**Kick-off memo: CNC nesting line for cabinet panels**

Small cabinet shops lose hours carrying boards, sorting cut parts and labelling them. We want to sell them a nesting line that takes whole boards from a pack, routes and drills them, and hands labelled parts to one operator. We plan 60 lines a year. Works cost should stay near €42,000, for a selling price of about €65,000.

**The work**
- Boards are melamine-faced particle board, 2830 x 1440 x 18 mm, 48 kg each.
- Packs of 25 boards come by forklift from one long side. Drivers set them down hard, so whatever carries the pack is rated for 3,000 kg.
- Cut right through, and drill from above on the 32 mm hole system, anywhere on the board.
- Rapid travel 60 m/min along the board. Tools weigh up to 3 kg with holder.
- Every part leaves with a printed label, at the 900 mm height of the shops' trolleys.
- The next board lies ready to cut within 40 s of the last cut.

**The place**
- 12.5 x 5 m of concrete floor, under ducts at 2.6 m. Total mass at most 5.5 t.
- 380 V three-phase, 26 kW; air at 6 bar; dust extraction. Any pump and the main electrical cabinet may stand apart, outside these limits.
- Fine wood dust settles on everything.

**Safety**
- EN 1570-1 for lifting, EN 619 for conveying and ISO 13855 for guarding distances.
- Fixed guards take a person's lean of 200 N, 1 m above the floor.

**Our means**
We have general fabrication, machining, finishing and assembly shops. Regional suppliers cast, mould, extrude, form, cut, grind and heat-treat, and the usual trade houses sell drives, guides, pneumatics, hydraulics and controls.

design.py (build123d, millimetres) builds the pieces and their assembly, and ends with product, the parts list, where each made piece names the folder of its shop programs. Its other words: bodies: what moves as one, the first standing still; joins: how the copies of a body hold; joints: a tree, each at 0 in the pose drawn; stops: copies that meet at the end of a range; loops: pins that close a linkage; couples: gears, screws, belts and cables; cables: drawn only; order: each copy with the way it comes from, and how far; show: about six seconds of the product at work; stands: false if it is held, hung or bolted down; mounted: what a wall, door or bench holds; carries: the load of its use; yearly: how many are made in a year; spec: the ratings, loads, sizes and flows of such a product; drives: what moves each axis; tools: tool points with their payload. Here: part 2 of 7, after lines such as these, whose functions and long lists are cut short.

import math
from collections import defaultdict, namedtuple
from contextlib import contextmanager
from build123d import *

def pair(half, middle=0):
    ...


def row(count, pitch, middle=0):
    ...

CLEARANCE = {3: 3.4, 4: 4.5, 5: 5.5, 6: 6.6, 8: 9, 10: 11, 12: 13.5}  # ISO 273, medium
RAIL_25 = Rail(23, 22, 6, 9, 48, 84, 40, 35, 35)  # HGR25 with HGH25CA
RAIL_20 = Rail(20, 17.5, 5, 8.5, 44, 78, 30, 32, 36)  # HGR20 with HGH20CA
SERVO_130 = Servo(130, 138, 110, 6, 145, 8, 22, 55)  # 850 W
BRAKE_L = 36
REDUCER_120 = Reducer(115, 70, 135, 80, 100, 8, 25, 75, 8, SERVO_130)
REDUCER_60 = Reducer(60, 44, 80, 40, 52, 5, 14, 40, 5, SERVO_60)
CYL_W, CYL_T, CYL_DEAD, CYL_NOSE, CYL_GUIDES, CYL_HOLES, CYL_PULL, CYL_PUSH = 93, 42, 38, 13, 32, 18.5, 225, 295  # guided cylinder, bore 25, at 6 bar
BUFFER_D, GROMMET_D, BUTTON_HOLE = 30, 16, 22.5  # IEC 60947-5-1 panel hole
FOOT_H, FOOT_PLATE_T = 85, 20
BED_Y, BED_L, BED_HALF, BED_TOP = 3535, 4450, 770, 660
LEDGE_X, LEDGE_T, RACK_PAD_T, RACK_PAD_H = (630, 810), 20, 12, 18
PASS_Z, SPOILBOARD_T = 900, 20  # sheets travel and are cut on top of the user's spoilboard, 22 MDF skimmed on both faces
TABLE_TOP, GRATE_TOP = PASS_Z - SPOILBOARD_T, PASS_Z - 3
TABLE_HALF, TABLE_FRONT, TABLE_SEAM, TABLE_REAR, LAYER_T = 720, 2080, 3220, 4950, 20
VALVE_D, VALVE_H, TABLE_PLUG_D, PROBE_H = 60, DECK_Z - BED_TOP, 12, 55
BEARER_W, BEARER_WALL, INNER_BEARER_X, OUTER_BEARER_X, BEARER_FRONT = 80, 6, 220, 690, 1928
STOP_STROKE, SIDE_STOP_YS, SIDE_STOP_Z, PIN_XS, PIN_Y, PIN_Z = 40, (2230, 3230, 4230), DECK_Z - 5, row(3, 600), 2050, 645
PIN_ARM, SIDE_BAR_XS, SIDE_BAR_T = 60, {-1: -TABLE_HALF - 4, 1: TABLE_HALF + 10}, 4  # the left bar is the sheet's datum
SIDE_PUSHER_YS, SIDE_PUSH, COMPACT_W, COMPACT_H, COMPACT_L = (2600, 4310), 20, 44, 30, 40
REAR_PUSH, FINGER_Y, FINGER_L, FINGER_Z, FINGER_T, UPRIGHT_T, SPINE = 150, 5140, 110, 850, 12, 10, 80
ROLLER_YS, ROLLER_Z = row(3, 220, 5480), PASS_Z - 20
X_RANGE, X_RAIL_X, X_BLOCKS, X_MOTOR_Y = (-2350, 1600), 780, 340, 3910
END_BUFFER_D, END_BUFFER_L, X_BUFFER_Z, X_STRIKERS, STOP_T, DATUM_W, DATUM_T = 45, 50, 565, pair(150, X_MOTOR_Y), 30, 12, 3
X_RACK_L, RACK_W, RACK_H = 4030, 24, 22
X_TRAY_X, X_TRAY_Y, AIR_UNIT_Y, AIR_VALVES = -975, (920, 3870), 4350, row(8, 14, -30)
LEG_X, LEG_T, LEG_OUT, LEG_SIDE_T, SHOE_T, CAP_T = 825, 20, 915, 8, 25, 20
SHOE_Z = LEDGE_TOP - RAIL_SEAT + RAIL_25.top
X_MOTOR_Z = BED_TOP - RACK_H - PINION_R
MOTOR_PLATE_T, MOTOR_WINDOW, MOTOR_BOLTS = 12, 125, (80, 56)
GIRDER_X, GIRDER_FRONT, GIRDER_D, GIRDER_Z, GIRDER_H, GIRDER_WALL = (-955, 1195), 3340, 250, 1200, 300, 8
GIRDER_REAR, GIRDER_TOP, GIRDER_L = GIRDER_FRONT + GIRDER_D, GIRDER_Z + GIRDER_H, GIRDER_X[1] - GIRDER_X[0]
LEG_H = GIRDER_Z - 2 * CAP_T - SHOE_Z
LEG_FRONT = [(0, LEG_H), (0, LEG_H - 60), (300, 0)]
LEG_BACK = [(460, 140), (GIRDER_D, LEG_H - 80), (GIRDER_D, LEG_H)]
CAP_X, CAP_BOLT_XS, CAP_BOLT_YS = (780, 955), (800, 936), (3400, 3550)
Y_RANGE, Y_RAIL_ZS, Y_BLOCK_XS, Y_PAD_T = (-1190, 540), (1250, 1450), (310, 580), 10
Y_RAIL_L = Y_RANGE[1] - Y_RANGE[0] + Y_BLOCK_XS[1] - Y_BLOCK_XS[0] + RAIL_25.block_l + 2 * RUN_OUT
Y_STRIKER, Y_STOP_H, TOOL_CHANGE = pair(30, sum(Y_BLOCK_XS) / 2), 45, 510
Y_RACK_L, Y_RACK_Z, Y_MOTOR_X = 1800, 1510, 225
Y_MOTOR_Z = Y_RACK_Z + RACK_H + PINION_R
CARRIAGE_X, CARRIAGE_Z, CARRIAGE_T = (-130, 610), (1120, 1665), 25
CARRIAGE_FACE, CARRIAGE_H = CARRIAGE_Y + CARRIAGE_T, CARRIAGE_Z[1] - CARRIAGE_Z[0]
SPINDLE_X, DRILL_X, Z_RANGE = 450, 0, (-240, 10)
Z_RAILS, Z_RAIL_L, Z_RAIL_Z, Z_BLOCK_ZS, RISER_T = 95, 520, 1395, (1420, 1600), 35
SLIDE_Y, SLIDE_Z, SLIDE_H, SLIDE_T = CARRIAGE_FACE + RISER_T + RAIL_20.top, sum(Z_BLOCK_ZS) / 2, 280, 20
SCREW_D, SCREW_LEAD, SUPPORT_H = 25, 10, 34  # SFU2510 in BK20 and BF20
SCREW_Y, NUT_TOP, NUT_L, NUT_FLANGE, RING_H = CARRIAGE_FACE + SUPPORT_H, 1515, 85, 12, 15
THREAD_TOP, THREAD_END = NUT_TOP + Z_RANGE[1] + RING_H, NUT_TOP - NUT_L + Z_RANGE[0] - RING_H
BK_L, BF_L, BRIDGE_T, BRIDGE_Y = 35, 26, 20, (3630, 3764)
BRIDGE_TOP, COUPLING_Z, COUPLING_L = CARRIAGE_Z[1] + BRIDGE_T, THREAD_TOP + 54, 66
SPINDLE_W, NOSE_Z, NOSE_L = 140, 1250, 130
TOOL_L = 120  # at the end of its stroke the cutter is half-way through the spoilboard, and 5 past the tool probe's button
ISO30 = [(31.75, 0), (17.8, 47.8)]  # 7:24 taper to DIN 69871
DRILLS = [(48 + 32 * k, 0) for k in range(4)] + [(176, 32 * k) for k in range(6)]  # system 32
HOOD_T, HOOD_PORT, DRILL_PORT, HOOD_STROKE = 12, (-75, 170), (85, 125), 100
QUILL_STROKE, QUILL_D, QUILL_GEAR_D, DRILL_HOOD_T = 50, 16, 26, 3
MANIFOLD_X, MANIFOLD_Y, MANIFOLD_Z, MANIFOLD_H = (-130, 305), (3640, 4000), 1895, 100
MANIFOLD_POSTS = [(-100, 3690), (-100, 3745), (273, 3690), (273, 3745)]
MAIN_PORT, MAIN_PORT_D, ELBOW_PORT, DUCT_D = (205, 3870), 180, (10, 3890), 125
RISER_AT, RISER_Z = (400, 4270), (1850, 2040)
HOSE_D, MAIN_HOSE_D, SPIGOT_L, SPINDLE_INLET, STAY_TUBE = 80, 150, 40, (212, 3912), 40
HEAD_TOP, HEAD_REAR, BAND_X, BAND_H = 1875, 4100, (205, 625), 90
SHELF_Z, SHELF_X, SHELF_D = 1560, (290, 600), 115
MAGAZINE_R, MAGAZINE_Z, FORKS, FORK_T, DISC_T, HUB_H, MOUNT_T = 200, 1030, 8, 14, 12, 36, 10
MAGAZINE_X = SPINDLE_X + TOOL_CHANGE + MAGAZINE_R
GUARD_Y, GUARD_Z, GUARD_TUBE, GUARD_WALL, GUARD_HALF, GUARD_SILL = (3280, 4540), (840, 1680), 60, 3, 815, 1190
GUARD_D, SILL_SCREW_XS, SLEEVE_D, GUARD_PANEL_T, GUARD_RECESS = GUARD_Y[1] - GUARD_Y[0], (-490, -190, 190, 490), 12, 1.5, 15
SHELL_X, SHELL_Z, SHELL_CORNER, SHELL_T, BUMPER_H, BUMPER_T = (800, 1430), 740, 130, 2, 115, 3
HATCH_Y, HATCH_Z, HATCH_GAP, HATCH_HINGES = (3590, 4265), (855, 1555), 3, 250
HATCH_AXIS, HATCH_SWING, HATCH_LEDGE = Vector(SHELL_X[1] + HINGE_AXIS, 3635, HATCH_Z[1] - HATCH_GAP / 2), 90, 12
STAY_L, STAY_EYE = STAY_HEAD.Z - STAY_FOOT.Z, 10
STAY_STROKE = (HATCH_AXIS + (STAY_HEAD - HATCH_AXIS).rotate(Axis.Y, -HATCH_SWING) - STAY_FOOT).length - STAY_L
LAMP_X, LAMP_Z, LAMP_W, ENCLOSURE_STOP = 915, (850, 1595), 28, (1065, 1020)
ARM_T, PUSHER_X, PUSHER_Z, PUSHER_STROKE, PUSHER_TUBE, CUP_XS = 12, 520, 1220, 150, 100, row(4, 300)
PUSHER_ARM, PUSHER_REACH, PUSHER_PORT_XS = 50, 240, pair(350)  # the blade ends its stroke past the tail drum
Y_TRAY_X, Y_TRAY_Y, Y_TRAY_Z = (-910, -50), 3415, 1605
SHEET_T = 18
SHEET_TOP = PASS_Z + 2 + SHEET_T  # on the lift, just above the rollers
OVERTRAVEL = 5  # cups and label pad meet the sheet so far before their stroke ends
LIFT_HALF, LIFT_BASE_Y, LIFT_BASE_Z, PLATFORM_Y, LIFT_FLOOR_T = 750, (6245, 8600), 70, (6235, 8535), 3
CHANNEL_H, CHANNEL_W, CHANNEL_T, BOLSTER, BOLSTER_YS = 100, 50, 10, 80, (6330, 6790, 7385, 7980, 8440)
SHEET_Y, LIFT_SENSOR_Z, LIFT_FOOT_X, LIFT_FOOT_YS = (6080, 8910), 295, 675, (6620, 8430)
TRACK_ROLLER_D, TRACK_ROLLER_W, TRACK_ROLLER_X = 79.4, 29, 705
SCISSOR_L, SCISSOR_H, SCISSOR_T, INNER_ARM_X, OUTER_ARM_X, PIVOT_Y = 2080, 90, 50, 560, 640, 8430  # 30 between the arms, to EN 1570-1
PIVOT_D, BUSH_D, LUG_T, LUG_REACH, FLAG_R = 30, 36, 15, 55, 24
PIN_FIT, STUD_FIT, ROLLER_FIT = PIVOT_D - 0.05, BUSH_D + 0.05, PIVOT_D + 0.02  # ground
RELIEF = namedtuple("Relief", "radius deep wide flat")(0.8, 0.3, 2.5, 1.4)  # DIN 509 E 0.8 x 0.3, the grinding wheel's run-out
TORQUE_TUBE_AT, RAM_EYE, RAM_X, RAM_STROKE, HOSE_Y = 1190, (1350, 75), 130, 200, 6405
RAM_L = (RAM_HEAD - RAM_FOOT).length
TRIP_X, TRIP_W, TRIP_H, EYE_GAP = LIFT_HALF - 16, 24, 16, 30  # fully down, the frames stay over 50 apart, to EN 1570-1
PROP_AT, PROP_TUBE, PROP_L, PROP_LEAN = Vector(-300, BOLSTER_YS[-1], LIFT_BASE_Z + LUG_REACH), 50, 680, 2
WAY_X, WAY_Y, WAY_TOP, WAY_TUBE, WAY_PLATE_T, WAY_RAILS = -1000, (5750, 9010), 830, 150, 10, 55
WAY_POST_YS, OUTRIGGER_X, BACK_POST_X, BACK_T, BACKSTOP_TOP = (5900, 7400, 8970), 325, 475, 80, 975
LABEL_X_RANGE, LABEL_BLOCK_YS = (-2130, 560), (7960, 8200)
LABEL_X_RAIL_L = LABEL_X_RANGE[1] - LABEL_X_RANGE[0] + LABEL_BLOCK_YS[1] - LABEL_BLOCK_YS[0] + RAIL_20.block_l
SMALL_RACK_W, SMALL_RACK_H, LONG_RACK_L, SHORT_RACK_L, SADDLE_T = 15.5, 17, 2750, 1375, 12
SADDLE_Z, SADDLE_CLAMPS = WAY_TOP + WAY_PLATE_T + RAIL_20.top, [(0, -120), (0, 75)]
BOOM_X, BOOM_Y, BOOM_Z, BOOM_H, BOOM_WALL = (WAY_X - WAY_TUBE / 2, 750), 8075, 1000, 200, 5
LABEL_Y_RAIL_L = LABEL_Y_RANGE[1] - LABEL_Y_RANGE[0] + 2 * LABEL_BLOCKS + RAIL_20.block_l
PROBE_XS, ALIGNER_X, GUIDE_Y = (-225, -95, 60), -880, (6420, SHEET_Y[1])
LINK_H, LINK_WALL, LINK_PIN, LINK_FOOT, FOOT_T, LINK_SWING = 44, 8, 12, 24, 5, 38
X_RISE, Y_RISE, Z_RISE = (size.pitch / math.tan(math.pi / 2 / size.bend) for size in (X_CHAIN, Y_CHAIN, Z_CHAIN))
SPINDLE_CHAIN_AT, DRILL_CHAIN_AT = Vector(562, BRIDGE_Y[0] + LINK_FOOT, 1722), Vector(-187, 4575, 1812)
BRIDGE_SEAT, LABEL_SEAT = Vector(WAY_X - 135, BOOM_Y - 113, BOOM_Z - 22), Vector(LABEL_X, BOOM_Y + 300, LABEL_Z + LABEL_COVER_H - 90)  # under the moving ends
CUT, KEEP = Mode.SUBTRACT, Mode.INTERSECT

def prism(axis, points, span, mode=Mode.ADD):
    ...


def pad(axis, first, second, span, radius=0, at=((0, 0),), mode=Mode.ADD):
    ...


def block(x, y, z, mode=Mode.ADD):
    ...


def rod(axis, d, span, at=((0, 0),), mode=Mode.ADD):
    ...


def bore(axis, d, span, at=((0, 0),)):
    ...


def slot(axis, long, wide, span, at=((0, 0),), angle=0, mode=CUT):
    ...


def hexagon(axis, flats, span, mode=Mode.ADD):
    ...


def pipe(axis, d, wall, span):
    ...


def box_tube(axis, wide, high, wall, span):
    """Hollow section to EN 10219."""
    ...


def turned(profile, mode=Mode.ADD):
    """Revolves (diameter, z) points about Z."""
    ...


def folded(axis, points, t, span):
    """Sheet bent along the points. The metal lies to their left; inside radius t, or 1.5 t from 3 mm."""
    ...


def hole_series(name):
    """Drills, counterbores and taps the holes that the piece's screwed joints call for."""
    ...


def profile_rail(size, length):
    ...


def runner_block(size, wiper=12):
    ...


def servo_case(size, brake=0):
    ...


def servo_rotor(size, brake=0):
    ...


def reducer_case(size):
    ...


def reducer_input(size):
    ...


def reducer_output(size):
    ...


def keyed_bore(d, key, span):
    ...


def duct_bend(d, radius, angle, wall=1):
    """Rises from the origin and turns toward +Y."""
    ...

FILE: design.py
def make_compact_cylinder_body():
    with BuildPart() as piece:
        block(COMPACT_W, COMPACT_H, (-COMPACT_L, 0))
        bore("Z", 20, (-14 - SIDE_PUSH, -8))
        bore("Z", 10.06, (-8, 0))
        hole_series("Compact cylinder body")
    return piece.part


def make_compact_cylinder_rod():
    with BuildPart() as piece:
        rod("Z", 19.94, (-14 - SIDE_PUSH, -8 - SIDE_PUSH))
        rod("Z", 10, (-8 - SIDE_PUSH, SIDE_BAR_T - 0.5))
    return piece.part


def make_pin_bar():
    with BuildPart() as piece:
        block((-30, PIN_ARM + 15), 30, (0, 10))
        hole_series("Pin bar")
    return piece.part


def make_stop_pin(high=GRATE_TOP - 2 - PIN_Z - CYL_NOSE - 10):
    with BuildPart() as piece:
        turned([(0, 0), (19, 0), (20, 0.5), (20, high - 1), (18, high), (0, high)])
        hole_series("Stop pin")
    return piece.part


def make_finger_upright():
    with BuildPart() as piece:
        block(100, UPRIGHT_T, (BED_TOP + SPINE + 4 - FINGER_Z, 0))
        hole_series("Finger upright")
    return piece.part


def make_rear_finger():  # rises behind the sheet and pushes it the last 124 to the front pins
    with BuildPart() as piece:
        block(60, (-FINGER_L, 15), (0, FINGER_T))
        hole_series("Rear finger")
    return piece.part


def make_roller_angle(leg=40, t=4):
    with BuildPart() as piece:
        prism("Y", [(0, 0), (leg, 0), (leg, t), (t, t), (t, leg - 5), (0, leg - 5)], ROLLER_YS[2] - ROLLER_YS[0] + 120)
        hole_series("Roller angle")
    return piece.part


def make_roller_axle():
    with BuildPart() as piece:
        rod("X", 14, 2 * OUTER_BEARER_X - BEARER_W)
        rod("X", 22, (645.2, 648))
        rod("X", 22, (-648, -645.2))
        hole_series("Roller axle")
    return piece.part


def make_roller_tube():
    with BuildPart() as piece:
        pipe("X", 40, 12.95, 1290)
        bore("X", 37, 1250)
    return piece.part


def make_tool_probe():
    with BuildPart() as piece:
        pad("Z", 36, 70, (0, 8), 6)
        turned([(0, 0), (32, 0), (32, PROBE_H - 8), (20, PROBE_H - 8), (20, PROBE_H), (0, PROBE_H)])
        hole_series("Tool probe")
    return piece.part


def make_air_unit():
    with BuildPart() as piece:
        block(220, 70, (0, 8))
        pad("Z", 13, 60, (8, 45), 2, [(x, 0) for x in AIR_VALVES])
        rod("Y", 40, (-70, 50), [(60, 26)])
        hole_series("Air unit")
    return piece.part


def make_x_chain_tray(wide=140):
    with BuildPart() as piece:
        folded("Y", [(-wide / 2, 50), (-wide / 2, 0), (wide / 2, 0), (wide / 2, 50)], 3, X_TRAY_Y[1] - X_TRAY_Y[0])
        bore("Z", 9, 6, [(0, y) for y in row(3, 1150)])
        hole_series("X chain tray")
    return piece.part


# ================================================================ gantry
def make_leg_plate(front=X_STRIKERS[0] - GIRDER_FRONT, rear=X_STRIKERS[1] - GIRDER_FRONT):  # its lower edges meet the buffers
    with BuildPart() as piece:
        prism("X", LEG_FRONT + [(front, -110), (front, -215, 20), (rear, -215, 20), (rear, -110), (800, -40, 20), (800, 80, 20)] + LEG_BACK, LEG_T)
        bore("X", MOTOR_WINDOW, LEG_T, [(X_MOTOR_Y - GIRDER_FRONT, X_MOTOR_Z - SHOE_Z)])
        hole_series("Leg plate")
    return piece.part


def make_leg_side():
    with BuildPart() as piece:
        prism("X", LEG_FRONT + [(620, 0), (620, 110)] + LEG_BACK, LEG_SIDE_T)
        hole_series("Leg side")
    return piece.part


def make_leg_front_web():
    with BuildPart() as piece:
        folded("X", [(10, LEG_H), (10, LEG_H - 57), (305, 10), (600, 10)], 8, LEG_OUT - LEG_SIDE_T - LEG_X - LEG_T)
    return piece.part


def make_leg_rear_web():
    with BuildPart() as piece:
        folded("X", [(600, 103), (455, 130), (GIRDER_D - 10, LEG_H - 84), (GIRDER_D - 10, LEG_H)], 8, LEG_OUT - LEG_SIDE_T - LEG_X - LEG_T)
    return piece.part


def make_leg_shoe():  # stands on the X blocks
    with BuildPart() as piece:
        block((-75, 0), X_BLOCKS + 100, (0, SHOE_T))
        hole_series("Leg shoe")
    return piece.part


def make_leg_cap():
    with BuildPart() as piece:
        pad("Z", CAP_X[1] - CAP_X[0], (0, GIRDER_D), CAP_T, 10)
        hole_series("Leg cap")
    return piece.part


def make_girder_pad():
    with BuildPart() as piece:
        pad("Z", CAP_X[1] - CAP_X[0], (0, GIRDER_D), CAP_T, 10)
        hole_series("Girder pad")
    return piece.part


def make_girder():
    with BuildPart() as piece:
        box_tube("X", GIRDER_D, GIRDER_H, GIRDER_WALL, GIRDER_L)
        hole_series("Girder")
    return piece.part


def make_girder_rib():
    with BuildPart() as piece:
        pad("X", GIRDER_D - 2 * GIRDER_WALL - 0.4, GIRDER_H - 2 * GIRDER_WALL - 0.4, 6, 12)
        bore("X", 60, 6)
    return piece.part


def make_lower_rail_pad():  # both pads are ground and tapped on the welded, stress-relieved girder
    with BuildPart() as piece:
        block(GIRDER_L, (0, Y_PAD_T), 50)
        hole_series("Lower rail pad")
    return piece.part


def make_upper_rail_pad():  # also seats the rack
    with BuildPart() as piece:
        block(GIRDER_L, (0, Y_PAD_T), (-25, 75))
        hole_series("Upper rail pad")
    return piece.part


def make_datum_strip():  # the shoulder for a master rail, ground with its seat
    with BuildPart() as piece:
        block(Y_RAIL_L, (0, DATUM_T), DATUM_W)
    return piece.part


def make_y_stop():
    with BuildPart() as piece:
        block(STOP_T, (0, Y_STOP_H), 60)
        hole_series("Y stop")
    return piece.part


def make_y_rail():
    with BuildPart() as piece:
        profile_rail(RAIL_25, Y_RAIL_L)
        hole_series("Y rail")
    return piece.part


def make_y_rack():
    with BuildPart() as piece:
        block(Y_RACK_L, (0, RACK_W), (0, RACK_H))
        hole_series("Y rack")
    return piece.part


def make_motor_plate():  # its oversize holes set the mesh
    with BuildPart() as piece:
        pad("Z", 2 * MOTOR_BOLTS[0] + 30, 2 * MOTOR_BOLTS[1] + 34, (0, MOTOR_PLATE_T), 8)
        bore("Z", REDUCER_120.pilot, (0, MOTOR_PLATE_T))
        bore("Z", 9.5, (0, MOTOR_PLATE_T), [(x, y) for x in pair(MOTOR_BOLTS[0]) for y in pair(MOTOR_BOLTS[1])])
        hole_series("Motor plate")
    return piece.part


def make_y_chain_tray(wide=126, high=Y_TRAY_Z - GIRDER_TOP):
    with BuildPart() as piece:
        long = Y_TRAY_X[1] - Y_TRAY_X[0]
        folded("X", [(-wide / 2, high - 3), (wide / 2 - 3, high - 3), (wide / 2 - 3, 0), (wide / 2 + 40, 0)], 3, long)
        block((-long, 150 - long / 2), (wide / 2 - 12, wide), (-1, high + 1), CUT)  # lets the cables in under it
        hole_series("Y chain tray")
    return piece.part


# ---------------------------------------------------------------- head
def make_carriage_plate():
    with BuildPart() as piece:
        pad("Y", CARRIAGE_X, (0, CARRIAGE_H), (0, CARRIAGE_T))
        bore("Y", MOTOR_WINDOW, (0, CARRIAGE_T), [(Y_MOTOR_X, Y_MOTOR_Z - CARRIAGE_Z[0])])
        hole_series("Carriage plate")
    return piece.part


def make_y_striker():
    with BuildPart() as piece:
        block(Y_STRIKER[1] - Y_STRIKER[0], (-Y_STOP_H, 0), 50)
        hole_series("Y striker")
    return piece.part


def make_rail_riser():
    with BuildPart() as piece:
        block(30, (0, RISER_T), Z_RAIL_L)
        hole_series("Rail riser")
    return piece.part


def make_z_rail():
    with BuildPart() as piece:
        profile_rail(RAIL_20, Z_RAIL_L)
        hole_series("Z rail")
    return piece.part


def make_block_20():
    with BuildPart() as piece:
        runner_block(RAIL_20)
        hole_series("Block 20")
    return piece.part


def make_ball_screw(long=THREAD_TOP - THREAD_END):
    with BuildPart() as piece:
        turned([(0, -long - BF_L), (20, -long - BF_L), (20, -long), (SCREW_D, -long), (SCREW_D, 0), (20, 0), (20, BK_L + 16), (17, BK_L + 16), (17, 82), (0, 82)])
    return piece.part


def make_ball_nut():
    with BuildPart() as piece:
        rod("Z", 62, (-NUT_FLANGE, 0))
        block(62, 48, (-NUT_FLANGE, 0), KEEP)
        rod("Z", 39.96, (-NUT_L, 0))
        bore("Z", SCREW_D + 0.1, (-NUT_L, 0))
        hole_series("Ball nut")
    return piece.part


def support_housing(long):
    prism("Z", [(-44, -SUPPORT_H), (44, -SUPPORT_H), (44, 16), (27, 16), (27, 26), (-27, 26), (-27, 16), (-44, 16)], (0.5, long - 0.5))
    turned([(0, 0), (27.1, 0), (27.1, 4.95), (36.06, 4.95), (36.06, long - 4.95), (27.1, long - 4.95), (27.1, long), (0, long)], CUT)


def support_rings(long):
    turned([(20, 0), (27, 0), (27, 5), (36, 5), (36, long - 5), (27, long - 5), (27, long), (20, long)])


def make_fixed_support():
    with BuildPart() as piece:
        support_housing(BK_L)
        hole_series("Fixed support")
    return piece.part


def make_fixed_support_rings():
    with BuildPart() as piece:
        support_rings(BK_L)
    return piece.part


def make_floating_support():
    with BuildPart() as piece:
        support_housing(BF_L)
        hole_series("Floating support")
    return piece.part


def make_floating_support_ring():
    with BuildPart() as piece:
        support_rings(BF_L)
    return piece.part


def make_screw_locknut():
    with BuildPart() as piece:
        pad("Z", 30, 30, (0, 11), 5)
        bore("Z", 20, (0, 11))
    return piece.part


def make_buffer_ring():
    with BuildPart() as piece:
        pipe("Z", 44, 7.5, (0, RING_H + 0.5))
    return piece.part


def make_screw_coupling(long=COUPLING_L):
    with BuildPart() as piece:
        turned([(17, 0), (55, 0), (55, 26), (48, 26), (48, 40), (55, 40), (55, long), (22, long), (22, long / 2), (17, long / 2)])
        block((0, 30), 1, (0, 22), CUT)
        block((0, 30), 1, (long - 22, long), CUT)
        hole_series("Screw coupling")
    return piece.part


def make_brake_servo_case():
    with BuildPart() as piece:
        servo_case(SERVO_130, BRAKE_L)
        hole_series("Brake servo case")
    return piece.part


def make_brake_servo_rotor():
    with BuildPart() as piece:
        servo_rotor(SERVO_130, BRAKE_L)
    return piece.part


def make_motor_bridge():
    with BuildPart() as piece:
        block(CARRIAGE_X, (BRIDGE_Y[0] - SCREW_Y, BRIDGE_Y[1] - SCREW_Y), (0, BRIDGE_T))
        bore("Z", SERVO_130.pilot, (0, BRIDGE_T), [(SPINDLE_X, 0), (DRILL_X, 0)])
        hole_series("Motor bridge")
    return piece.part


def make_nut_housing(high=55):
    with BuildPart() as piece:
        block(90, (-28, SLIDE_Y - SCREW_Y), (-high, 0))
        bore("Z", 40, (-high, 0))
        hole_series("Nut housing")
    return piece.part


def make_slide_plate():
    with BuildPart() as piece:
        pad("Y", 2 * Z_RAILS + 52, SLIDE_H, (0, SLIDE_T), 6)
        hole_series("Slide plate")
    return piece.part


def make_adapter_plate():
    with BuildPart() as piece:
        pad("Y", 2 * Z_RAILS + 30, SLIDE_H, (0, SLIDE_T), 6)
        hole_series("Adapter plate")
    return piece.part


def make_spindle_body():
    with BuildPart() as piece:
        turned([(0, 4), (84, 4), (100, 20), (100, NOSE_L), (0, NOSE_L)])
        pad("Z", SPINDLE_W, SPINDLE_W, (NOSE_L, 480), 10)
        pad("Z", 4, (SPINDLE_W / 2 - 4, SPINDLE_W / 2), (NOSE_L + 20, 460), 0, [(x, 0) for x in row(7, 14)], CUT)  # cooling ribs
        turned([(0, 480), (110, 480), (110, 530), (124, 535), (124, 580), (0, 580)])  # release piston and fan
        rod("Y", 30, (0, SPINDLE_W / 2 + 15), [(35, 200)])  # power socket
        turned([(0, 4), (55.06, 4), (55.06, 169.9), (76, 169.9), (76, 380.1), (40.06, 380.1), (40.06, 445), (0, 445)], CUT)
        hole_series("Spindle body")
    return piece.part


def make_spindle_shaft():
    with BuildPart() as piece:
        turned([(0, 110), (17, 110), (17, ISO30[1][1]), *ISO30[::-1], (55, 0), (55, 170), (75, 170), (75, 380), (40, 380), (40, 440), (0, 440)])
    return piece.part


def make_drawbar_collet():  # its four jaws close on the pull stud
    with BuildPart() as piece:
        turned([(0, 110), (0, 109.2), (12.9, 109.2), (12.9, 66), (11, 65), (11, 64), (14.5, 65.6), (14.5, 110)])
        block(20, 1.5, (60, 102), CUT)
        block(1.5, 20, (60, 102), CUT)
    return piece.part


def make_tool_holder():
    with BuildPart() as piece:
        grip = [(12, -TOOL_L), (12, -66), (44, -66), (50, -60), (50, -44), (40, -44), (40, -23), (50, -23), (50, -13), (44, -13), (44, -9), (50, -9), (50, -3), (31.75, -3)]
        turned([(0, -TOOL_L), *grip, *ISO30, (9, ISO30[1][1]), (9, 64), (13, 66), (13, 72), (0, 72)])
        bore("Z", 6, (-TOOL_L, 32 - TOOL_L), [(x, 0) for x in pair(5)])  # the cutter's flutes
    return piece.part


def make_drill_block():
    with BuildPart() as piece:
        pad("Z", SPINDLE_W, SPINDLE_W, (0, 420), 10)
        prism("Z", [(0, -50), (215, -50, 10), (215, 195, 10), (125, 195, 10), (125, 50), (0, 50)], (0, 120))
        pad("Z", (135, 205), 16, (120, 150), 2, [(0, y) for y in row(10, 18, 70)])  # a valve for each drill
        bore("Z", 64.2, (59.9, 80.1))
        bore("Z", 32.2, (59.9, 80.1), DRILLS)
        bore("Z", QUILL_GEAR_D + 0.06, (0, 110), DRILLS)
        turned([(0, 30), (25.06, 30), (25.06, 169), (71, 169), (71, 341), (25.06, 341), (25.06, 400), (0, 400)], CUT)
        hole_series("Drill block")
    return piece.part


def make_drill_rotor():
    with BuildPart() as piece:
        turned([(0, 32), (25, 32), (25, 60), (63.9, 60), (63.9, 80), (25, 80), (25, 170), (70, 170), (70, 340), (25, 340), (25, 398), (0, 398)])
    return piece.part


def quill_gear():
    """Turns its quill by splines; neither they nor its helical teeth are drawn"""
    rod("Z", QUILL_GEAR_D, (1, 108))
    rod("Z", 31.9, (60, 80))
    bore("Z", QUILL_D + 0.06, (0, 85))
    bore("Z", 22, (85 - QUILL_STROKE, 95))


def make_right_hand_gear():
    with BuildPart() as piece:
        quill_gear()
    return piece.part


def make_left_hand_gear():
    with BuildPart() as piece:
        quill_gear()
    return piece.part


def make_drill_quill(tip=QUILL_STROKE - TOOL_L):  # piston, spindle and 8 mm dowel drill, right- and left-handed in turn
    with BuildPart() as piece:
        turned([(0, tip), (8, tip + 2), (8, -25), (10, -22), (10, -12), (QUILL_D, -12), (QUILL_D, 85), (21.94, 85), (21.94, 95), (0, 95)])
    return piece.part


def hood_outline(inset=0):
    return [(-125 + inset, -68 + inset, 40 - inset), (115 - inset, -68 + inset, 20 - inset), (115 - inset, 70 - inset, 20 - inset),
            (15 - inset, 90 - inset, 30), (15 - inset, 260 - inset, 80 - inset), (-165 + inset, 260 - inset, 80 - inset), (-165 + inset, 90, 80 - inset)]


def make_hood_plate():
    with BuildPart() as piece:
        prism("Z", hood_outline(), (-HOOD_T, 0))
        bore("Z", 103, (-HOOD_T, 0))
        bore("Z", MAIN_HOSE_D + 0.1, (-HOOD_T, 0), [HOOD_PORT])
        hole_series("Hood plate")
    return piece.part


def make_hood_spigot():
    with BuildPart() as piece:
        pipe("Z", MAIN_HOSE_D, 2, (-HOOD_T, SPIGOT_L))
    return piece.part


def make_drill_nozzle():
    with BuildPart() as piece:
        pipe("Z", HOSE_D, 2, (0, 170))
        hole_series("Drill nozzle")
    return piece.part


def make_hood_brush():
    with BuildPart() as piece:
        prism("Z", hood_outline(1), (-105, 0))
        prism("Z", hood_outline(7), (-105, 0), CUT)
    return piece.part


def make_drill_hood():
    with BuildPart() as piece:
        pad("Z", (10, 215), (-50, 195), (-DRILL_HOOD_T, 0), 20)
        bore("Z", QUILL_D + 6, (-DRILL_HOOD_T, 0), DRILLS)
        bore("Z", HOSE_D - 4, (-DRILL_HOOD_T, 0), [DRILL_PORT])
        hole_series("Drill hood")
    return piece.part


def make_drill_brush():
    with BuildPart() as piece:
        pad("Z", (11, 214), (-49, 194), (-105, 0), 19)
        pad("Z", (17, 208), (-43, 188), (-105, 0), 13, mode=CUT)
    return piece.part


def make_manifold_post(high=MANIFOLD_Z - BRIDGE_TOP):
    with BuildPart() as piece:
        turned([(0, 0), (29, 0), (30, 0.5), (30, high - 0.5), (29, high), (0, high)])
        hole_series("Manifold post")
    return piece.part


def make_manifold_floor(deep=MANIFOLD_Y[1] - MANIFOLD_Y[0]):
    with BuildPart() as piece:
        folded("X", [(2, 0), (deep, 0), (deep, MANIFOLD_H - 2)], 2, (MANIFOLD_X[0] + 4, MANIFOLD_X[1] - 4))
        bore("Z", MAIN_HOSE_D - 4, 6, [(SPINDLE_INLET[0], SPINDLE_INLET[1] - MANIFOLD_Y[0])])
        hole_series("Manifold floor")
    return piece.part


def make_manifold_wall(deep=MANIFOLD_Y[1] - MANIFOLD_Y[0]):
    with BuildPart() as piece:
        folded("Z", [(MANIFOLD_X[0] + 2, deep), (MANIFOLD_X[0] + 2, -2), (MANIFOLD_X[1] - 2, -2), (MANIFOLD_X[1] - 2, deep)], 2, (0, MANIFOLD_H - 2))
        pad("Y", (-60, 225), (14, 72), 8, 4, mode=CUT)
        hole_series("Manifold wall")
    return piece.part


def make_window_pane():
    with BuildPart() as piece:
        pad("Y", (-72, 237), (4, 84), (0, 3), 4)
    return piece.part


def make_manifold_top(deep=MANIFOLD_Y[1] - MANIFOLD_Y[0]):
    with BuildPart() as piece:
        pad("Z", MANIFOLD_X, (-4, deep), (-2, 0), 5)
        bore("Z", MAIN_PORT_D - 4, 6, [(MAIN_PORT[0], MAIN_PORT[1] - MANIFOLD_Y[0])])
        bore("Z", DUCT_D - 4, 6, [(ELBOW_PORT[0], ELBOW_PORT[1] - MANIFOLD_Y[0])])
        bore("Z", 18, 6, [(x, y - MANIFOLD_Y[0]) for x, y in MANIFOLD_POSTS])  # the driver's way to the screws; their snap-in caps are not drawn
    return piece.part


def make_main_dust_port():  # takes the shop's extraction hose; the user's link hose between the two bends brings in the drills' dust
    with BuildPart() as piece:
        pipe("Z", MAIN_PORT_D, 2, (0, 105))
    return piece.part


def make_short_elbow():
    with BuildPart() as piece:
        duct_bend(DUCT_D, 190, 60)
    return piece.part


def make_long_elbow(radius=190):
    with BuildPart() as piece:
        duct_bend(DUCT_D, radius, 90)
        rod("Y", DUCT_D, (radius, 340), [(0, radius)])
        bore("Y", DUCT_D - 2, (radius, 340), [(0, radius)])
    return piece.part


def make_dust_riser(high=RISER_Z[1] - RISER_Z[0]):
    with BuildPart() as piece:
        outside = [(HOSE_D, 0), (HOSE_D, 12), (DUCT_D, 42), (DUCT_D, high)]
        turned([*outside, *((d - 2, z) for d, z in outside[::-1])])
    return piece.part


def make_riser_bracket(reach=RISER_AT[1] - DUCT_D / 2 - MANIFOLD_Y[1]):
    with BuildPart() as piece:
        folded("Z", [(160, reach), (0, reach), (0, -120)], 3, (0, MANIFOLD_H - 10))
        hole_series("Riser bracket")
    return piece.part


def make_head_front():
    with BuildPart() as piece:
        pad("Y", (SPINDLE_X - 80, CARRIAGE_X[1]), (0, HEAD_TOP - CARRIAGE_Z[1]), (-3, 0))
        hole_series("Head front")
    return piece.part


def make_head_side(deep=HEAD_REAR - BRIDGE_Y[0]):
    with BuildPart() as piece:
        prism("X", [(0, 0), (0, -345), (deep - 110, -345), (deep, -275), (deep, -130), (deep - 130, 0)], (0, 3))
        hole_series("Head side")
    return piece.part


def make_head_band():  # holds the ends of the Y and Z chains
    with BuildPart() as piece:
        folded("Z", [(BAND_X[0], 0), (BAND_X[1], 0), (BAND_X[1], 70)], 3, (-BAND_H, 0))
        hole_series("Head band")
    return piece.part


def make_chain_bracket():  # carries the moving end of the Y chain
    with BuildPart() as piece:
        folded("X", [(0, -150), (0, 0), (-276, 0), (-276, -115)], 3, (-40, 125))
        block((40, 126), (-255, 1), (-151, 1), CUT)  # the cables drop behind its apron
        hole_series("Chain bracket")
    return piece.part


def make_spindle_chain_arm(reach=BRIDGE_Y[0] + Z_RISE - SLIDE_Y):  # carries the moving end of an upright chain
    with BuildPart() as piece:
        folded("Z", [(3, 0), (3, 60), (37, reach), (-55, reach)], 3, (0, 105))
        hole_series("Spindle chain arm")
    return piece.part


def make_drill_chain_arm(reach=DRILL_CHAIN_AT.Y - Z_RISE + LINK_FOOT + 3 - SLIDE_Y):
    with BuildPart() as piece:
        folded("Z", [(0, 0), (0, reach), (-115, reach)], 3, (0, 105))
        hole_series("Drill chain arm")
    return piece.part


def make_chain_outrigger(reach=DRILL_CHAIN_AT.Y + LINK_FOOT + 3 - MANIFOLD_Y[1]):  # carries the fixed end of the drill slide's chain
    with BuildPart() as piece:
        folded("Z", [(0, -120), (0, reach), (-110, reach)], 3, (-75, MANIFOLD_H - 10))
        prism("X", [(-121, 0), (-121, -76), (reach - 120, -76), (0, 0)], 300, CUT)
        prism("X", [(0, MANIFOLD_H - 9), (reach - 120, 5), (reach + 1, 5), (reach + 1, MANIFOLD_H - 9)], 300, CUT)
        hole_series("Chain outrigger")
    return piece.part


def make_outrigger_stay():  # holds the chain's outrigger against the carriage's acceleration
    with BuildPart() as piece:
        box_tube("Y", STAY_TUBE, STAY_TUBE, 2, (-220, DRILL_CHAIN_AT.Y - MANIFOLD_Y[1]))
        hole_series("Outrigger stay")
    return piece.part


def make_chain_guard(reach=285):
    with BuildPart() as piece:
        folded("Z", [(3, 0), (3, reach), (-100, reach)], 3, (0, BAND_H))
        hole_series("Chain guard")
    return piece.part


def make_head_shelf():
    with BuildPart() as piece:
        folded("X", [(-SHELF_D, -3), (0, -3), (0, 95)], 3, SHELF_X[1] - SHELF_X[0])
        hole_series("Head shelf")
    return piece.part


def make_valve_island():
    with BuildPart() as piece:
        block(120, 80, (0, 22))
        pad("Z", 11, 90, (22, 62), 2, [(x, 0) for x in row(7, 13)])
        hole_series("Valve island")
    return piece.part


def make_lubricator():
    with BuildPart() as piece:
        pad("Z", 150, 90, (0, 6), 6)
        pad("Z", 110, 80, (6, 70), 10)
        rod("Z", 36, (70, 82))
        hole_series("Lubricator")
    return piece.part


# ---------------------------------------------------------------- tool magazine
def make_magazine_reducer_case():
    with BuildPart() as piece:
        reducer_case(REDUCER_60)
        hole_series("Magazine reducer case")
    return piece.part


def make_magazine_reducer_input():
    with BuildPart() as piece:
        reducer_input(REDUCER_60)
        hole_series("Magazine reducer input")
    return piece.part


def make_magazine_reducer_output():
    with BuildPart() as piece:
        reducer_output(REDUCER_60)
    return piece.part


def make_magazine_foot():
    with BuildPart() as piece:
        pad("X", 160, 90, (0, MOUNT_T), 6)
        hole_series("Magazine foot")
    return piece.part


def make_magazine_gusset(reach=MAGAZINE_X + 50 - LEG_OUT - MOUNT_T):
    with BuildPart() as piece:
        prism("Y", [(0, -200), (165, -140), (reach, -25), (reach, 0), (reach - 140, 0), (85, -130), (0, -130)], 8)
    return piece.part


def make_magazine_mount():
    with BuildPart() as piece:
        pad("Z", (-95, 55), 130, (0, MOUNT_T), 8)
        bore("Z", REDUCER_60.pilot, (0, MOUNT_T))
        hole_series("Magazine mount")
    return piece.part


def make_magazine_hub():
    with BuildPart() as piece:
        turned([(0, -HUB_H), (35, -HUB_H), (36, 0.5 - HUB_H), (36, -12), (79, -12), (80, -11.5), (80, -0.5), (79, 0), (29.97, 0), (29.97, 7), (28, 8), (0, 8)])
        keyed_bore(REDUCER_60.shaft, REDUCER_60.key, (-HUB_H, 8))
        hole_series("Magazine hub")
    return piece.part


def make_magazine_disc():
    with BuildPart() as piece:
        rod("Z", 2 * MAGAZINE_R - 80, (-DISC_T, 0))
        bore("Z", 30, (-DISC_T, 0))
        hole_series("Magazine disc")
    return piece.part


def make_tool_fork(rib=3.8):  # its rib snaps into the holder's groove
    with BuildPart() as piece:
        prism("Z", [(-85, -22, 4), (-45, -22), (-25, -31, 10), (16, -31, 3), (16, 31, 3), (-25, 31, 10), (-45, 22), (-85, 22, 4)], (0, FORK_T))
        bore("Z", 44.2, (0, FORK_T))
        prism("Z", [(0, -21.3), (8, -21.3), (17, -24), (17, 24), (8, 21.3), (0, 21.3)], (0, FORK_T), CUT)
        slot("Z", 100.4, 50.4, (0, FORK_T - rib), [(25, 0)])
        hole_series("Tool fork")
    return piece.part


# ---------------------------------------------------------------- guards, pusher and loader
def make_guard_post():  # drilled alike for all four corners
    with BuildPart() as piece:
        box_tube("Z", GUARD_TUBE, GUARD_TUBE, GUARD_WALL, (0, GUARD_Z[1] - GUARD_Z[0]))
        hole_series("Guard post")
    return piece.part


def make_post_cap():
    with BuildPart() as piece:
        pad("Z", GUARD_TUBE - 2, GUARD_TUBE - 2, (0, 2), 5)
    return piece.part


def make_guard_rail():
    with BuildPart() as piece:
        box_tube("X", GUARD_TUBE, GUARD_TUBE, 2, 2 * GUARD_HALF)
    return piece.part


def make_guard_sill():
    with BuildPart() as piece:
        box_tube("X", GUARD_TUBE, GUARD_TUBE, GUARD_WALL, 2 * GUARD_HALF)
        hole_series("Guard sill")
    return piece.part

def make_sill_sleeve():  # keeps the screw from crushing the sill
    with BuildPart() as piece:
        pipe("Y", SLEEVE_D, 1.5, (0, GUARD_TUBE - GUARD_WALL))
    return piece.part


def make_guard_panel():
    with BuildPart() as piece:
        block(2 * GUARD_HALF, GUARD_PANEL_T, (0, GUARD_Z[1] - GUARD_SILL - 2 * GUARD_TUBE))
        hole_series("Guard panel")
    return piece.part


def make_guard_arm():  # carries the rear guard from the leg
    with BuildPart() as piece:
        prism("X", [(-480, -135, 10), (-320, -135), (0, 0), (0, 160), (-30, 160), (-320, -45), (-480, -45, 10)], ARM_T)
        hole_series("Guard arm")
    return piece.part


def make_cylinder_plate():
    with BuildPart() as piece:
        block(100, 10, (0, GUARD_Z[1] - GUARD_SILL - 20))
        hole_series("Cylinder plate")
    return piece.part


def make_pusher_duct():  # runs 7 above the spoilboard and sucks it clean; the shop's hoses go on its two spigots
    with BuildPart() as piece:
        box_tube("X", PUSHER_TUBE, PUSHER_TUBE, 3, 2 * TABLE_HALF - 10)
        bore("Z", 25, (-PUSHER_TUBE, 0), [(x, y) for x in row(18, 80) for y in pair(24)])  # four of them are also the driver's way to the arms' screws
        bore("Y", HOSE_D + 0.1, (0, PUSHER_TUBE), [(x, 0) for x in PUSHER_PORT_XS])
        hole_series("Pusher duct")
    return piece.part


def make_pusher_arm():
    with BuildPart() as piece:
        block(PUSHER_ARM, (-PUSHER_REACH - 40, 15), (-PUSHER_ARM, 0))
        hole_series("Pusher arm")
    return piece.part


def make_pusher_spigot():
    with BuildPart() as piece:
        pipe("Z", HOSE_D, 2, (-3, SPIGOT_L))
    return piece.part


def make_duct_plug():
    with BuildPart() as piece:
        pad("Z", PUSHER_TUBE, PUSHER_TUBE, (0, 4), 6)
        pad("Z", PUSHER_TUBE - 4.5, PUSHER_TUBE - 4.5, (-18, 0), 4)
    return piece.part


def make_pusher_blade(high=PUSHER_Z - CYL_NOSE - PUSHER_ARM - PUSHER_TUBE / 2 - PUSHER_STROKE - PASS_Z - 1):
    with BuildPart() as piece:
        pad("Y", 2 * TABLE_HALF - 10, (-high, 0), (-10, 0), 4)
        hole_series("Pusher blade")
    return piece.part


def make_loader_bar():
    with BuildPart() as piece:
        block(2 * PUSHER_X + 100, 36, (-15, 0))
        hole_series("Loader bar")
    return piece.part


def make_suction_cup(drop=PUSHER_Z - CYL_NOSE - 15 - PUSHER_STROKE - SHEET_TOP + OVERTRAVEL):
    with BuildPart() as piece:
        turned([(0, 6 - drop), (70, -drop), (80, -drop), (50, 18 - drop), (24, 24 - drop), (24, 0), (12, 0), (12, 32), (0, 32)])
    return piece.part


def shell_line(out=0, start=0):
    """The enclosure in plan, from the front opening round to the rear one."""
    wide, half, corner = SHELL_X[1] - SHELL_X[0] + out, GUARD_D / 2 + SHELL_T + out, SHELL_CORNER + out * (2 - math.sqrt(2))
    return [(start, -half), (wide - corner, -half), (wide, corner - half), (wide, half - corner), (wide - corner, half), (start, half)]


def make_enclosure_shell(middle=sum(GUARD_Y) / 2, front=(-GUARD_D, 0)):
    with BuildPart() as piece:
        folded("Z", shell_line(), SHELL_T, (0, GUARD_Z[1] - SHELL_Z))
        pad("X", tuple(y - middle for y in HATCH_Y), tuple(z - SHELL_Z for z in HATCH_Z), (500, 700), 12, mode=CUT)
        slot("Y", LAMP_Z[1] - LAMP_Z[0], LAMP_W, front, [(LAMP_X - SHELL_X[0], sum(LAMP_Z) / 2 - SHELL_Z)], 90)
        bore("Y", BUTTON_HOLE, front, [(ENCLOSURE_STOP[0] - SHELL_X[0], ENCLOSURE_STOP[1] - SHELL_Z)])
        hole_series("Enclosure shell")
    return piece.part


def make_enclosure_rim(wide=36):
    with BuildPart() as piece:
        prism("Z", shell_line(-0.5) + shell_line(-wide)[::-1], (0, SHELL_T))
        pad("Z", (0, 76), 60, (0, SHELL_T), 0, [(0, y) for y in pair(GUARD_D / 2 - 29)])
    return piece.part


def make_enclosure_skirt():
    with BuildPart() as piece:
        folded("Z", shell_line(BUMPER_T + 0.05, -4), BUMPER_T, (0, BUMPER_H))
        block((-10, LEDGE_X[1] + 4 - SHELL_X[0]), 2 * GUARD_D, (0, 58), CUT)  # passes over the ledge
        hole_series("Enclosure skirt")
    return piece.part


def make_hatch(wide=HATCH_Y[1] - HATCH_Y[0] - 2 * HATCH_GAP, high=HATCH_Z[1] - HATCH_Z[0] - 2 * HATCH_GAP):
    with BuildPart() as piece:
        pad("X", wide, high, (-SHELL_T, 0), 10)
        pad("X", 490, 540, 6, 60, mode=CUT)
        slot("X", 110, 16, 6, [(0, 32 - high / 2)])
        hole_series("Hatch")
    return piece.part


def make_hatch_pane():
    with BuildPart() as piece:
        pad("X", 530, 580, (-4, 0), 70)
    return piece.part


def make_hatch_stop():
    with BuildPart() as piece:
        folded("Y", [(0, -20), (0, HATCH_LEDGE), (-62, HATCH_LEDGE)], 3, HATCH_Y[1] - HATCH_Y[0] - 30)
        hole_series("Hatch stop")
    return piece.part


def make_stay_tube():
    with BuildPart() as piece:
        rod("Y", 16, STAY_EYE)
        rod("Z", 8, (0, 16))
        rod("Z", 15, (16, STAY_L - 20))
        bore("Y", 8.06, STAY_EYE)
        bore("Z", 12, (STAY_L - 55 - STAY_STROKE, STAY_L - 40))
        bore("Z", 6.06, (STAY_L - 40, STAY_L))
    return piece.part


def make_stay_rod():
    with BuildPart() as piece:
        rod("Y", 16, STAY_EYE)
        turned([(0, -50 - STAY_STROKE), (11.94, -50 - STAY_STROKE), (11.94, -40 - STAY_STROKE), (6, -40 - STAY_STROKE), (6, 0), (0, 0)])
        bore("Y", 8.06, STAY_EYE)
    return piece.part


def make_stay_screw(shoulder=STAY_EYE + 0.4):
    with BuildPart() as piece:
        turned([(0, -9), (6, -9), (6, 0), (8, 0), (8, shoulder), (13, shoulder), (13, shoulder + 5), (0, shoulder + 5)])
        hexagon("Z", 4, (shoulder + 2, shoulder + 5), CUT)
    return piece.part


def make_status_lamp(long=LAMP_Z[1] - LAMP_Z[0]):
    with BuildPart() as piece:
        slot("Y", long - 0.6, LAMP_W - 0.6, (-SHELL_T, 0), angle=90, mode=Mode.ADD)
        pad("Y", LAMP_W + 16, long + 20, (0, 14), 4)
    return piece.part


def make_button_collar():
    with BuildPart() as piece:
        pipe("Z", 76, (76 - BUTTON_HOLE) / 2, (0, 3))
    return piece.part


# ================================================================ scissor lift
def channel(long):
    w, h, t = CHANNEL_W, CHANNEL_H / 2, CHANNEL_T
    prism("Y", [(0, -h), (0, h), (w, h), (w, h - t), (t, h - t), (t, t - h), (w, t - h), (w, -h)], long)


def scissor_arm(middle):
    slot("X", SCISSOR_L + SCISSOR_H, SCISSOR_H, SCISSOR_T, [(SCISSOR_L / 2, 0)], mode=Mode.ADD)
    bore("X", BUSH_D, SCISSOR_T, [(0, 0), (SCISSOR_L, 0)])
    bore("X", middle, SCISSOR_T, [(SCISSOR_L / 2, 0)])


def lug(reach, half=36):
    prism("X", [(reach, -half), (reach, half), (-half, half, half), (-half, -half, half)], LUG_T)
    bore("X", PIVOT_D, LUG_T)


def flag_pin(long, d=PIN_FIT):
    neck = d - 2 * RELIEF.deep
    turned([(0, -long), (d - 2, -long), (d, 2 - long), (d, -RELIEF.wide), (neck, -RELIEF.flat), (neck, 0, RELIEF.radius), (64, 0), (64, 5.5), (63, 6), (0, 6)])


def roller_stud(arm_x):
    """Pressed through the arm from inside, and on into the roller."""
    gap, seat, d = TRACK_ROLLER_X - arm_x - SCISSOR_T / 2, TRACK_ROLLER_W, STUD_FIT
    turned([(0, -SCISSOR_T - 5), (43, -SCISSOR_T - 5), (44, -SCISSOR_T - 4.5), (44, -SCISSOR_T), (d, -SCISSOR_T), (d, -2), (35.9, 0), (35.9, gap), (ROLLER_FIT, gap),
            (ROLLER_FIT, gap + seat - 1), (PIVOT_D - 1, gap + seat), (0, gap + seat)])


def make_lift_floor():  # also the tie between the rams' feet and the arms' pins
    with BuildPart() as piece:
        pad("Z", 2 * LIFT_HALF - 20, LIFT_BASE_Y[1] - LIFT_BASE_Y[0] - 30, (-LIFT_FLOOR_T, 0), 5)
        bore("Z", 70, (-LIFT_FLOOR_T, 0), [(0, HOSE_Y - sum(LIFT_BASE_Y) / 2)])
        bore("Z", 30, (-LIFT_FLOOR_T, 0), [(x, y - sum(LIFT_BASE_Y) / 2) for x in pair(LIFT_FOOT_X) for y in LIFT_FOOT_YS])
    return piece.part


def make_lift_foot_bar():
    with BuildPart() as piece:
        block(2 * LIFT_HALF - 40, 140, (-FOOT_PLATE_T, 0))
        hole_series("Lift foot bar")
    return piece.part


def make_base_channel():
    with BuildPart() as piece:
        channel(LIFT_BASE_Y[1] - LIFT_BASE_Y[0])
    return piece.part


def make_platform_channel():
    with BuildPart() as piece:
        channel(PLATFORM_Y[1] - PLATFORM_Y[0])
        hole_series("Platform channel")
    return piece.part


def make_base_end():  # solid: the rams press on it with 153 kN
    with BuildPart() as piece:
        block(2 * (LIFT_HALF - CHANNEL_W), CHANNEL_W, CHANNEL_H)
    return piece.part


def make_platform_end():
    with BuildPart() as piece:
        box_tube("X", CHANNEL_W, CHANNEL_H, 6, 2 * (LIFT_HALF - CHANNEL_W))
        hole_series("Platform end")
    return piece.part


def make_channel_cap():
    with BuildPart() as piece:
        pad("Y", (-CHANNEL_W, -CHANNEL_T - 0.2), CHANNEL_H - 2 * CHANNEL_T - 0.4, 6, 1)
    return piece.part


def make_bolster():
    with BuildPart() as piece:
        box_tube("X", BOLSTER, BOLSTER, 4, 2 * LIFT_HALF - 6)
    return piece.part


def make_bolster_cap():
    with BuildPart() as piece:
        pad("X", BOLSTER - 3, BOLSTER - 3, 3, 7)
    return piece.part


def make_pivot_lug():
    with BuildPart() as piece:
        lug(LUG_REACH)
        hole_series("Pivot lug")
    return piece.part


def make_base_lug():
    with BuildPart() as piece:
        lug(LIFT_BASE_Y[1] - CHANNEL_W - PIVOT_Y)
        hole_series("Base lug")
    return piece.part


def make_ram_lug(back=TORQUE_TUBE_AT - RAM_EYE[0], down=40 - RAM_EYE[1]):
    with BuildPart() as piece:
        prism("X", [(back - 75, down), (back + 100, down), (back + 100, down - 60), (back + 115, down - 60), (38, -20, 38), (38, 38, 38), (-10, 38, 38), (back - 75, down + 15)], LUG_T)
        bore("X", PIVOT_D, LUG_T)
        hole_series("Ram lug")
    return piece.part


def make_lifting_eye():
    with BuildPart() as piece:
        prism("X", [(-65, -40), (65, -40), (65, 65, 30), (-65, 65, 30)], 10)
        pad("X", 96, (12, 48), 10, 14, mode=CUT)
    return piece.part


def make_eye_packer():  # keeps the lifting eye a finger clear of the platform
    with BuildPart() as piece:
        block(EYE_GAP, 110, (-35, -5))
    return piece.part


def make_inner_arm():
    with BuildPart() as piece:
        scissor_arm(PIVOT_D)
        hole_series("Inner arm")
    return piece.part


def make_outer_arm():
    with BuildPart() as piece:
        scissor_arm(BUSH_D)
    return piece.part


def make_torque_tube():
    with BuildPart() as piece:
        box_tube("X", 200, 80, 12, 2 * INNER_ARM_X - SCISSOR_T)
    return piece.part


def make_arm_tie():
    with BuildPart() as piece:
        box_tube("X", 60, 60, 8, 2 * OUTER_ARM_X - SCISSOR_T)
    return piece.part


def make_pivot_bush():
    with BuildPart() as piece:
        turned([(PIVOT_D, -SCISSOR_T / 2), (BUSH_D - 1, -SCISSOR_T / 2), (BUSH_D + 0.05, 1 - SCISSOR_T / 2), (BUSH_D + 0.05, SCISSOR_T / 2), (PIVOT_D, SCISSOR_T / 2)])
    return piece.part


def make_thrust_washer():  # keeps the arms a finger apart
    with BuildPart() as piece:
        pipe("Z", 60, 14.75, OUTER_ARM_X - INNER_ARM_X - SCISSOR_T - 0.5)
    return piece.part


def make_pivot_pin():
    with BuildPart() as piece:
        flag_pin(SCISSOR_T + 2 * LUG_T + 4)
        hole_series("Pivot pin")
    return piece.part


def make_centre_pin():
    with BuildPart() as piece:
        flag_pin(OUTER_ARM_X - INNER_ARM_X + SCISSOR_T)
        hole_series("Centre pin")
    return piece.part


def make_inner_stud():
    with BuildPart() as piece:
        roller_stud(INNER_ARM_X)
    return piece.part


def make_outer_stud():
    with BuildPart() as piece:
        roller_stud(OUTER_ARM_X)
    return piece.part


def make_track_roller():  # its outer ring rolls in the channel, but is drawn as one with the inner
    with BuildPart() as piece:
        pipe("Z", TRACK_ROLLER_D, (TRACK_ROLLER_D - PIVOT_D) / 2, (0, TRACK_ROLLER_W))
    return piece.part


def make_lift_barrel(long=RAM_L - RAM_STROKE - 70):
    with BuildPart() as piece:
        rod("X", 72, SCISSOR_T)
        block(SCISSOR_T, 72, (0, 50))
        rod("Z", 95, (50, long))
        block(40, (0, 75), (70, 130))  # lock valve
        bore("X", PIVOT_D, SCISSOR_T)
        turned([(0, 90), (70, 90), (70, long - 100 - RAM_STROKE), (80, long - 100 - RAM_STROKE), (80, long - 50), (50.06, long - 50), (50.06, long), (0, long)], CUT)
    return piece.part


def make_lift_ram(piston=RAM_STROKE + 120):
    with BuildPart() as piece:
        rod("X", 72, SCISSOR_T)
        block(SCISSOR_T, 60, (-42, 0))
        turned([(0, -piston - 50), (79.9, -piston - 50), (79.9, -piston), (49.98, -piston), (49.98, -42), (0, -42)])
        bore("X", PIVOT_D, SCISSOR_T)
    return piece.part


def make_safety_edge():
    with BuildPart() as piece:
        pad("Z", 1900, 24, (0, 8), 10)
        hole_series("Safety edge")
    return piece.part


def make_end_safety_edge():
    with BuildPart() as piece:
        pad("Z", 1300, 24, (0, 8), 10)
        hole_series("End safety edge")
    return piece.part


def make_trip_frame(wide=2 * TRIP_X, long=PLATFORM_Y[1] - PLATFORM_Y[0] - CHANNEL_W):  # under the platform's rim; a touch stops the descent
    with BuildPart() as piece:
        pad("Z", wide + TRIP_W, long + TRIP_W, (-TRIP_H, 0), 6)
        block(wide - TRIP_W, long - TRIP_W, (-TRIP_H, 0), CUT)
        hole_series("Trip frame")
    return piece.part


def make_short_post():
    with BuildPart() as piece:
        box_tube("Z", 30, 30, 3, (0, 170))
        hole_series("Short post")
    return piece.part


def make_service_prop(half=PROP_TUBE / 2, heel=LUG_REACH - PROP_TUBE / 2 * math.sin(math.radians(PROP_LEAN))):  # swung up past centre onto its heel, it holds the empty platform by the rear bolster
    with BuildPart() as piece:
        box_tube("X", PROP_TUBE, PROP_TUBE, 4, (-heel, PROP_L))
        prism("Y", [(-heel, half), (10 - heel, -half), (-heel, -half)], PROP_TUBE, CUT)
        bore("Y", PIVOT_D + 0.2, PROP_TUBE)
    return piece.part


def make_panel_sheet():
    with BuildPart() as piece:
        block(2 * TABLE_HALF, SHEET_Y[1] - SHEET_Y[0], (-SHEET_T, 0))
    return piece.part


# ================================================================ labeller
def make_way_beam():
    with BuildPart() as piece:
        box_tube("Y", WAY_TUBE, WAY_TUBE, 5, WAY_Y[1] - WAY_Y[0])
    return piece.part


def make_way_plate():
    with BuildPart() as piece:
        block(WAY_TUBE - 10, LABEL_X_RAIL_L + 2 * BUFFER_D + 10, (0, WAY_PLATE_T))
        hole_series("Way plate")
    return piece.part


def make_way_post():
    with BuildPart() as piece:
        box_tube("Z", WAY_TUBE, BACK_T, 4, (0, WAY_TOP - WAY_TUBE - FOOT_H))
    return piece.part


def make_post_gusset():
    with BuildPart() as piece:
        prism("X", [(0, 0), (44, 0), (44, 70), (0, 135)], 8)
        bore("X", 22, 8, [(21, 50)])
    return piece.part


def make_back_beam():
    with BuildPart() as piece:
        box_tube("X", BACK_T, WAY_TUBE, 4, (0, BACK_POST_X - WAY_X))
        hole_series("Back beam")
    return piece.part


def make_back_beam_cap():
    with BuildPart() as piece:
        pad("X", BACK_T - 3, WAY_TUBE - 3, (0, 3), 7)
    return piece.part


def make_back_tie():  # a second one, at the front, is the outrigger that takes the bridge's overhang
    with BuildPart() as piece:
        box_tube("X", BACK_T - 20, WAY_TUBE, 3, (0, BACK_POST_X - WAY_X - WAY_TUBE))
    return piece.part


def make_backstop():  # the top sheet is drawn against it
    with BuildPart() as piece:
        pad("Y", (-TABLE_HALF, BACK_POST_X + WAY_TUBE / 2), (-110, BACKSTOP_TOP - WAY_TOP), (-6, 0), 5)
        hole_series("Backstop")
    return piece.part


def make_side_guide(reach=-TABLE_HALF - WAY_X - WAY_TUBE / 2):  # the stack is set against it, in line with the table's left edge
    with BuildPart() as piece:
        folded("Y", [(0, 0), (40, 0), (85, 50), (reach, 50), (reach, SHEET_TOP - WAY_TOP + 28)], 3, GUIDE_Y)
        pad("Z", (reach - 62, reach + 1), BOLSTER + 60, (40, 130), 0, [(0, y) for y in BOLSTER_YS[1:]], CUT)  # the bolsters rise through it
    return piece.part


def make_label_chain_tray():
    with BuildPart() as piece:
        folded("X", [(-55, 50), (-55, 0), (55, 0), (55, 50)], 3, (-860, 20))
        hole_series("Label chain tray")
    return piece.part


def make_bridge_chain_tray(edge=WAY_X - WAY_TUBE / 2 - BRIDGE_SEAT.X):
    with BuildPart() as piece:
        folded("Y", [(-55, 40), (-55, 0), (edge, 0), (edge, 40)], 3, (-20, 1650))
        hole_series("Bridge chain tray")
    return piece.part


def make_bridge_rail():
    with BuildPart() as piece:
        profile_rail(RAIL_20, LABEL_X_RAIL_L)
        hole_series("Bridge rail")
    return piece.part


def make_label_rail():
    with BuildPart() as piece:
        profile_rail(RAIL_20, LABEL_Y_RAIL_L)
        hole_series("Label rail")
    return piece.part


def make_bridge_rack():
    with BuildPart() as piece:
        block(LONG_RACK_L, SMALL_RACK_W, (0, SMALL_RACK_H))
        hole_series("Bridge rack")
    return piece.part


def make_label_rack():
    with BuildPart() as piece:
        block(SHORT_RACK_L, SMALL_RACK_W, (0, SMALL_RACK_H))
        hole_series("Label rack")
    return piece.part


def make_saddle(half=(LABEL_BLOCK_YS[1] - LABEL_BLOCK_YS[0]) / 2):
    with BuildPart() as piece:
        pad("Z", 170, 2 * half + 90, (0, SADDLE_T), 10)
        bore("Z", REDUCER_60.pilot, (0, SADDLE_T), [(0, half)])
        bore("Z", CLEARANCE[6], (0, SADDLE_T), SADDLE_CLAMPS)  # hold it on the mill
        hole_series("Saddle")
    return piece.part


def make_saddle_rib():  # carries the boom's moment out to the blocks
    with BuildPart() as piece:
        prism("X", [(0, 0), (85, 0), (85, 10), (0, 30)], 10)
    return piece.part


def make_boom_column():
    with BuildPart() as piece:
        box_tube("Z", WAY_TUBE - 20, WAY_TUBE - 20, 6, (0, BOOM_Z - SADDLE_Z - SADDLE_T))
        hole_series("Boom column")
    return piece.part


def make_boom():
    with BuildPart() as piece:
        box_tube("X", WAY_TUBE, BOOM_H, BOOM_WALL, BOOM_X)
        hole_series("Boom")
    return piece.part


def make_boom_cap():
    with BuildPart() as piece:
        prism("X", [(0, -25), (WAY_TUBE + 2, -25), (WAY_TUBE + 2, BOOM_H), (0, BOOM_H)], (0, 3))
    return piece.part


def make_boom_plate():
    with BuildPart() as piece:
        block(LABEL_Y_RAIL_L + 2 * BUFFER_D + 10, WAY_TUBE - 10, (0, WAY_PLATE_T))
        hole_series("Boom plate")
    return piece.part


def make_boom_cover():
    with BuildPart() as piece:
        folded("X", [(2, -25), (2, BOOM_H + 8), (-10, BOOM_H + 30)], 2, (BOOM_X[0] + 101, BOOM_X[1]))
        hole_series("Boom cover")
    return piece.part


def make_end_hood():  # covers the bridge's servo
    with BuildPart() as piece:
        folded("X", [(2, 40), (2, BOOM_H - 2), (42, BOOM_H + 38), (275, BOOM_H + 38), (275, 40)], 2, (-50, 100))
        hole_series("End hood")
    return piece.part


def make_bridge_chain_bracket():
    with BuildPart() as piece:
        folded("X", [(-90, 5), (-90, 35), (0, 35), (0, -25)], 3, (-170, 0))
        hole_series("Bridge chain bracket")
    return piece.part
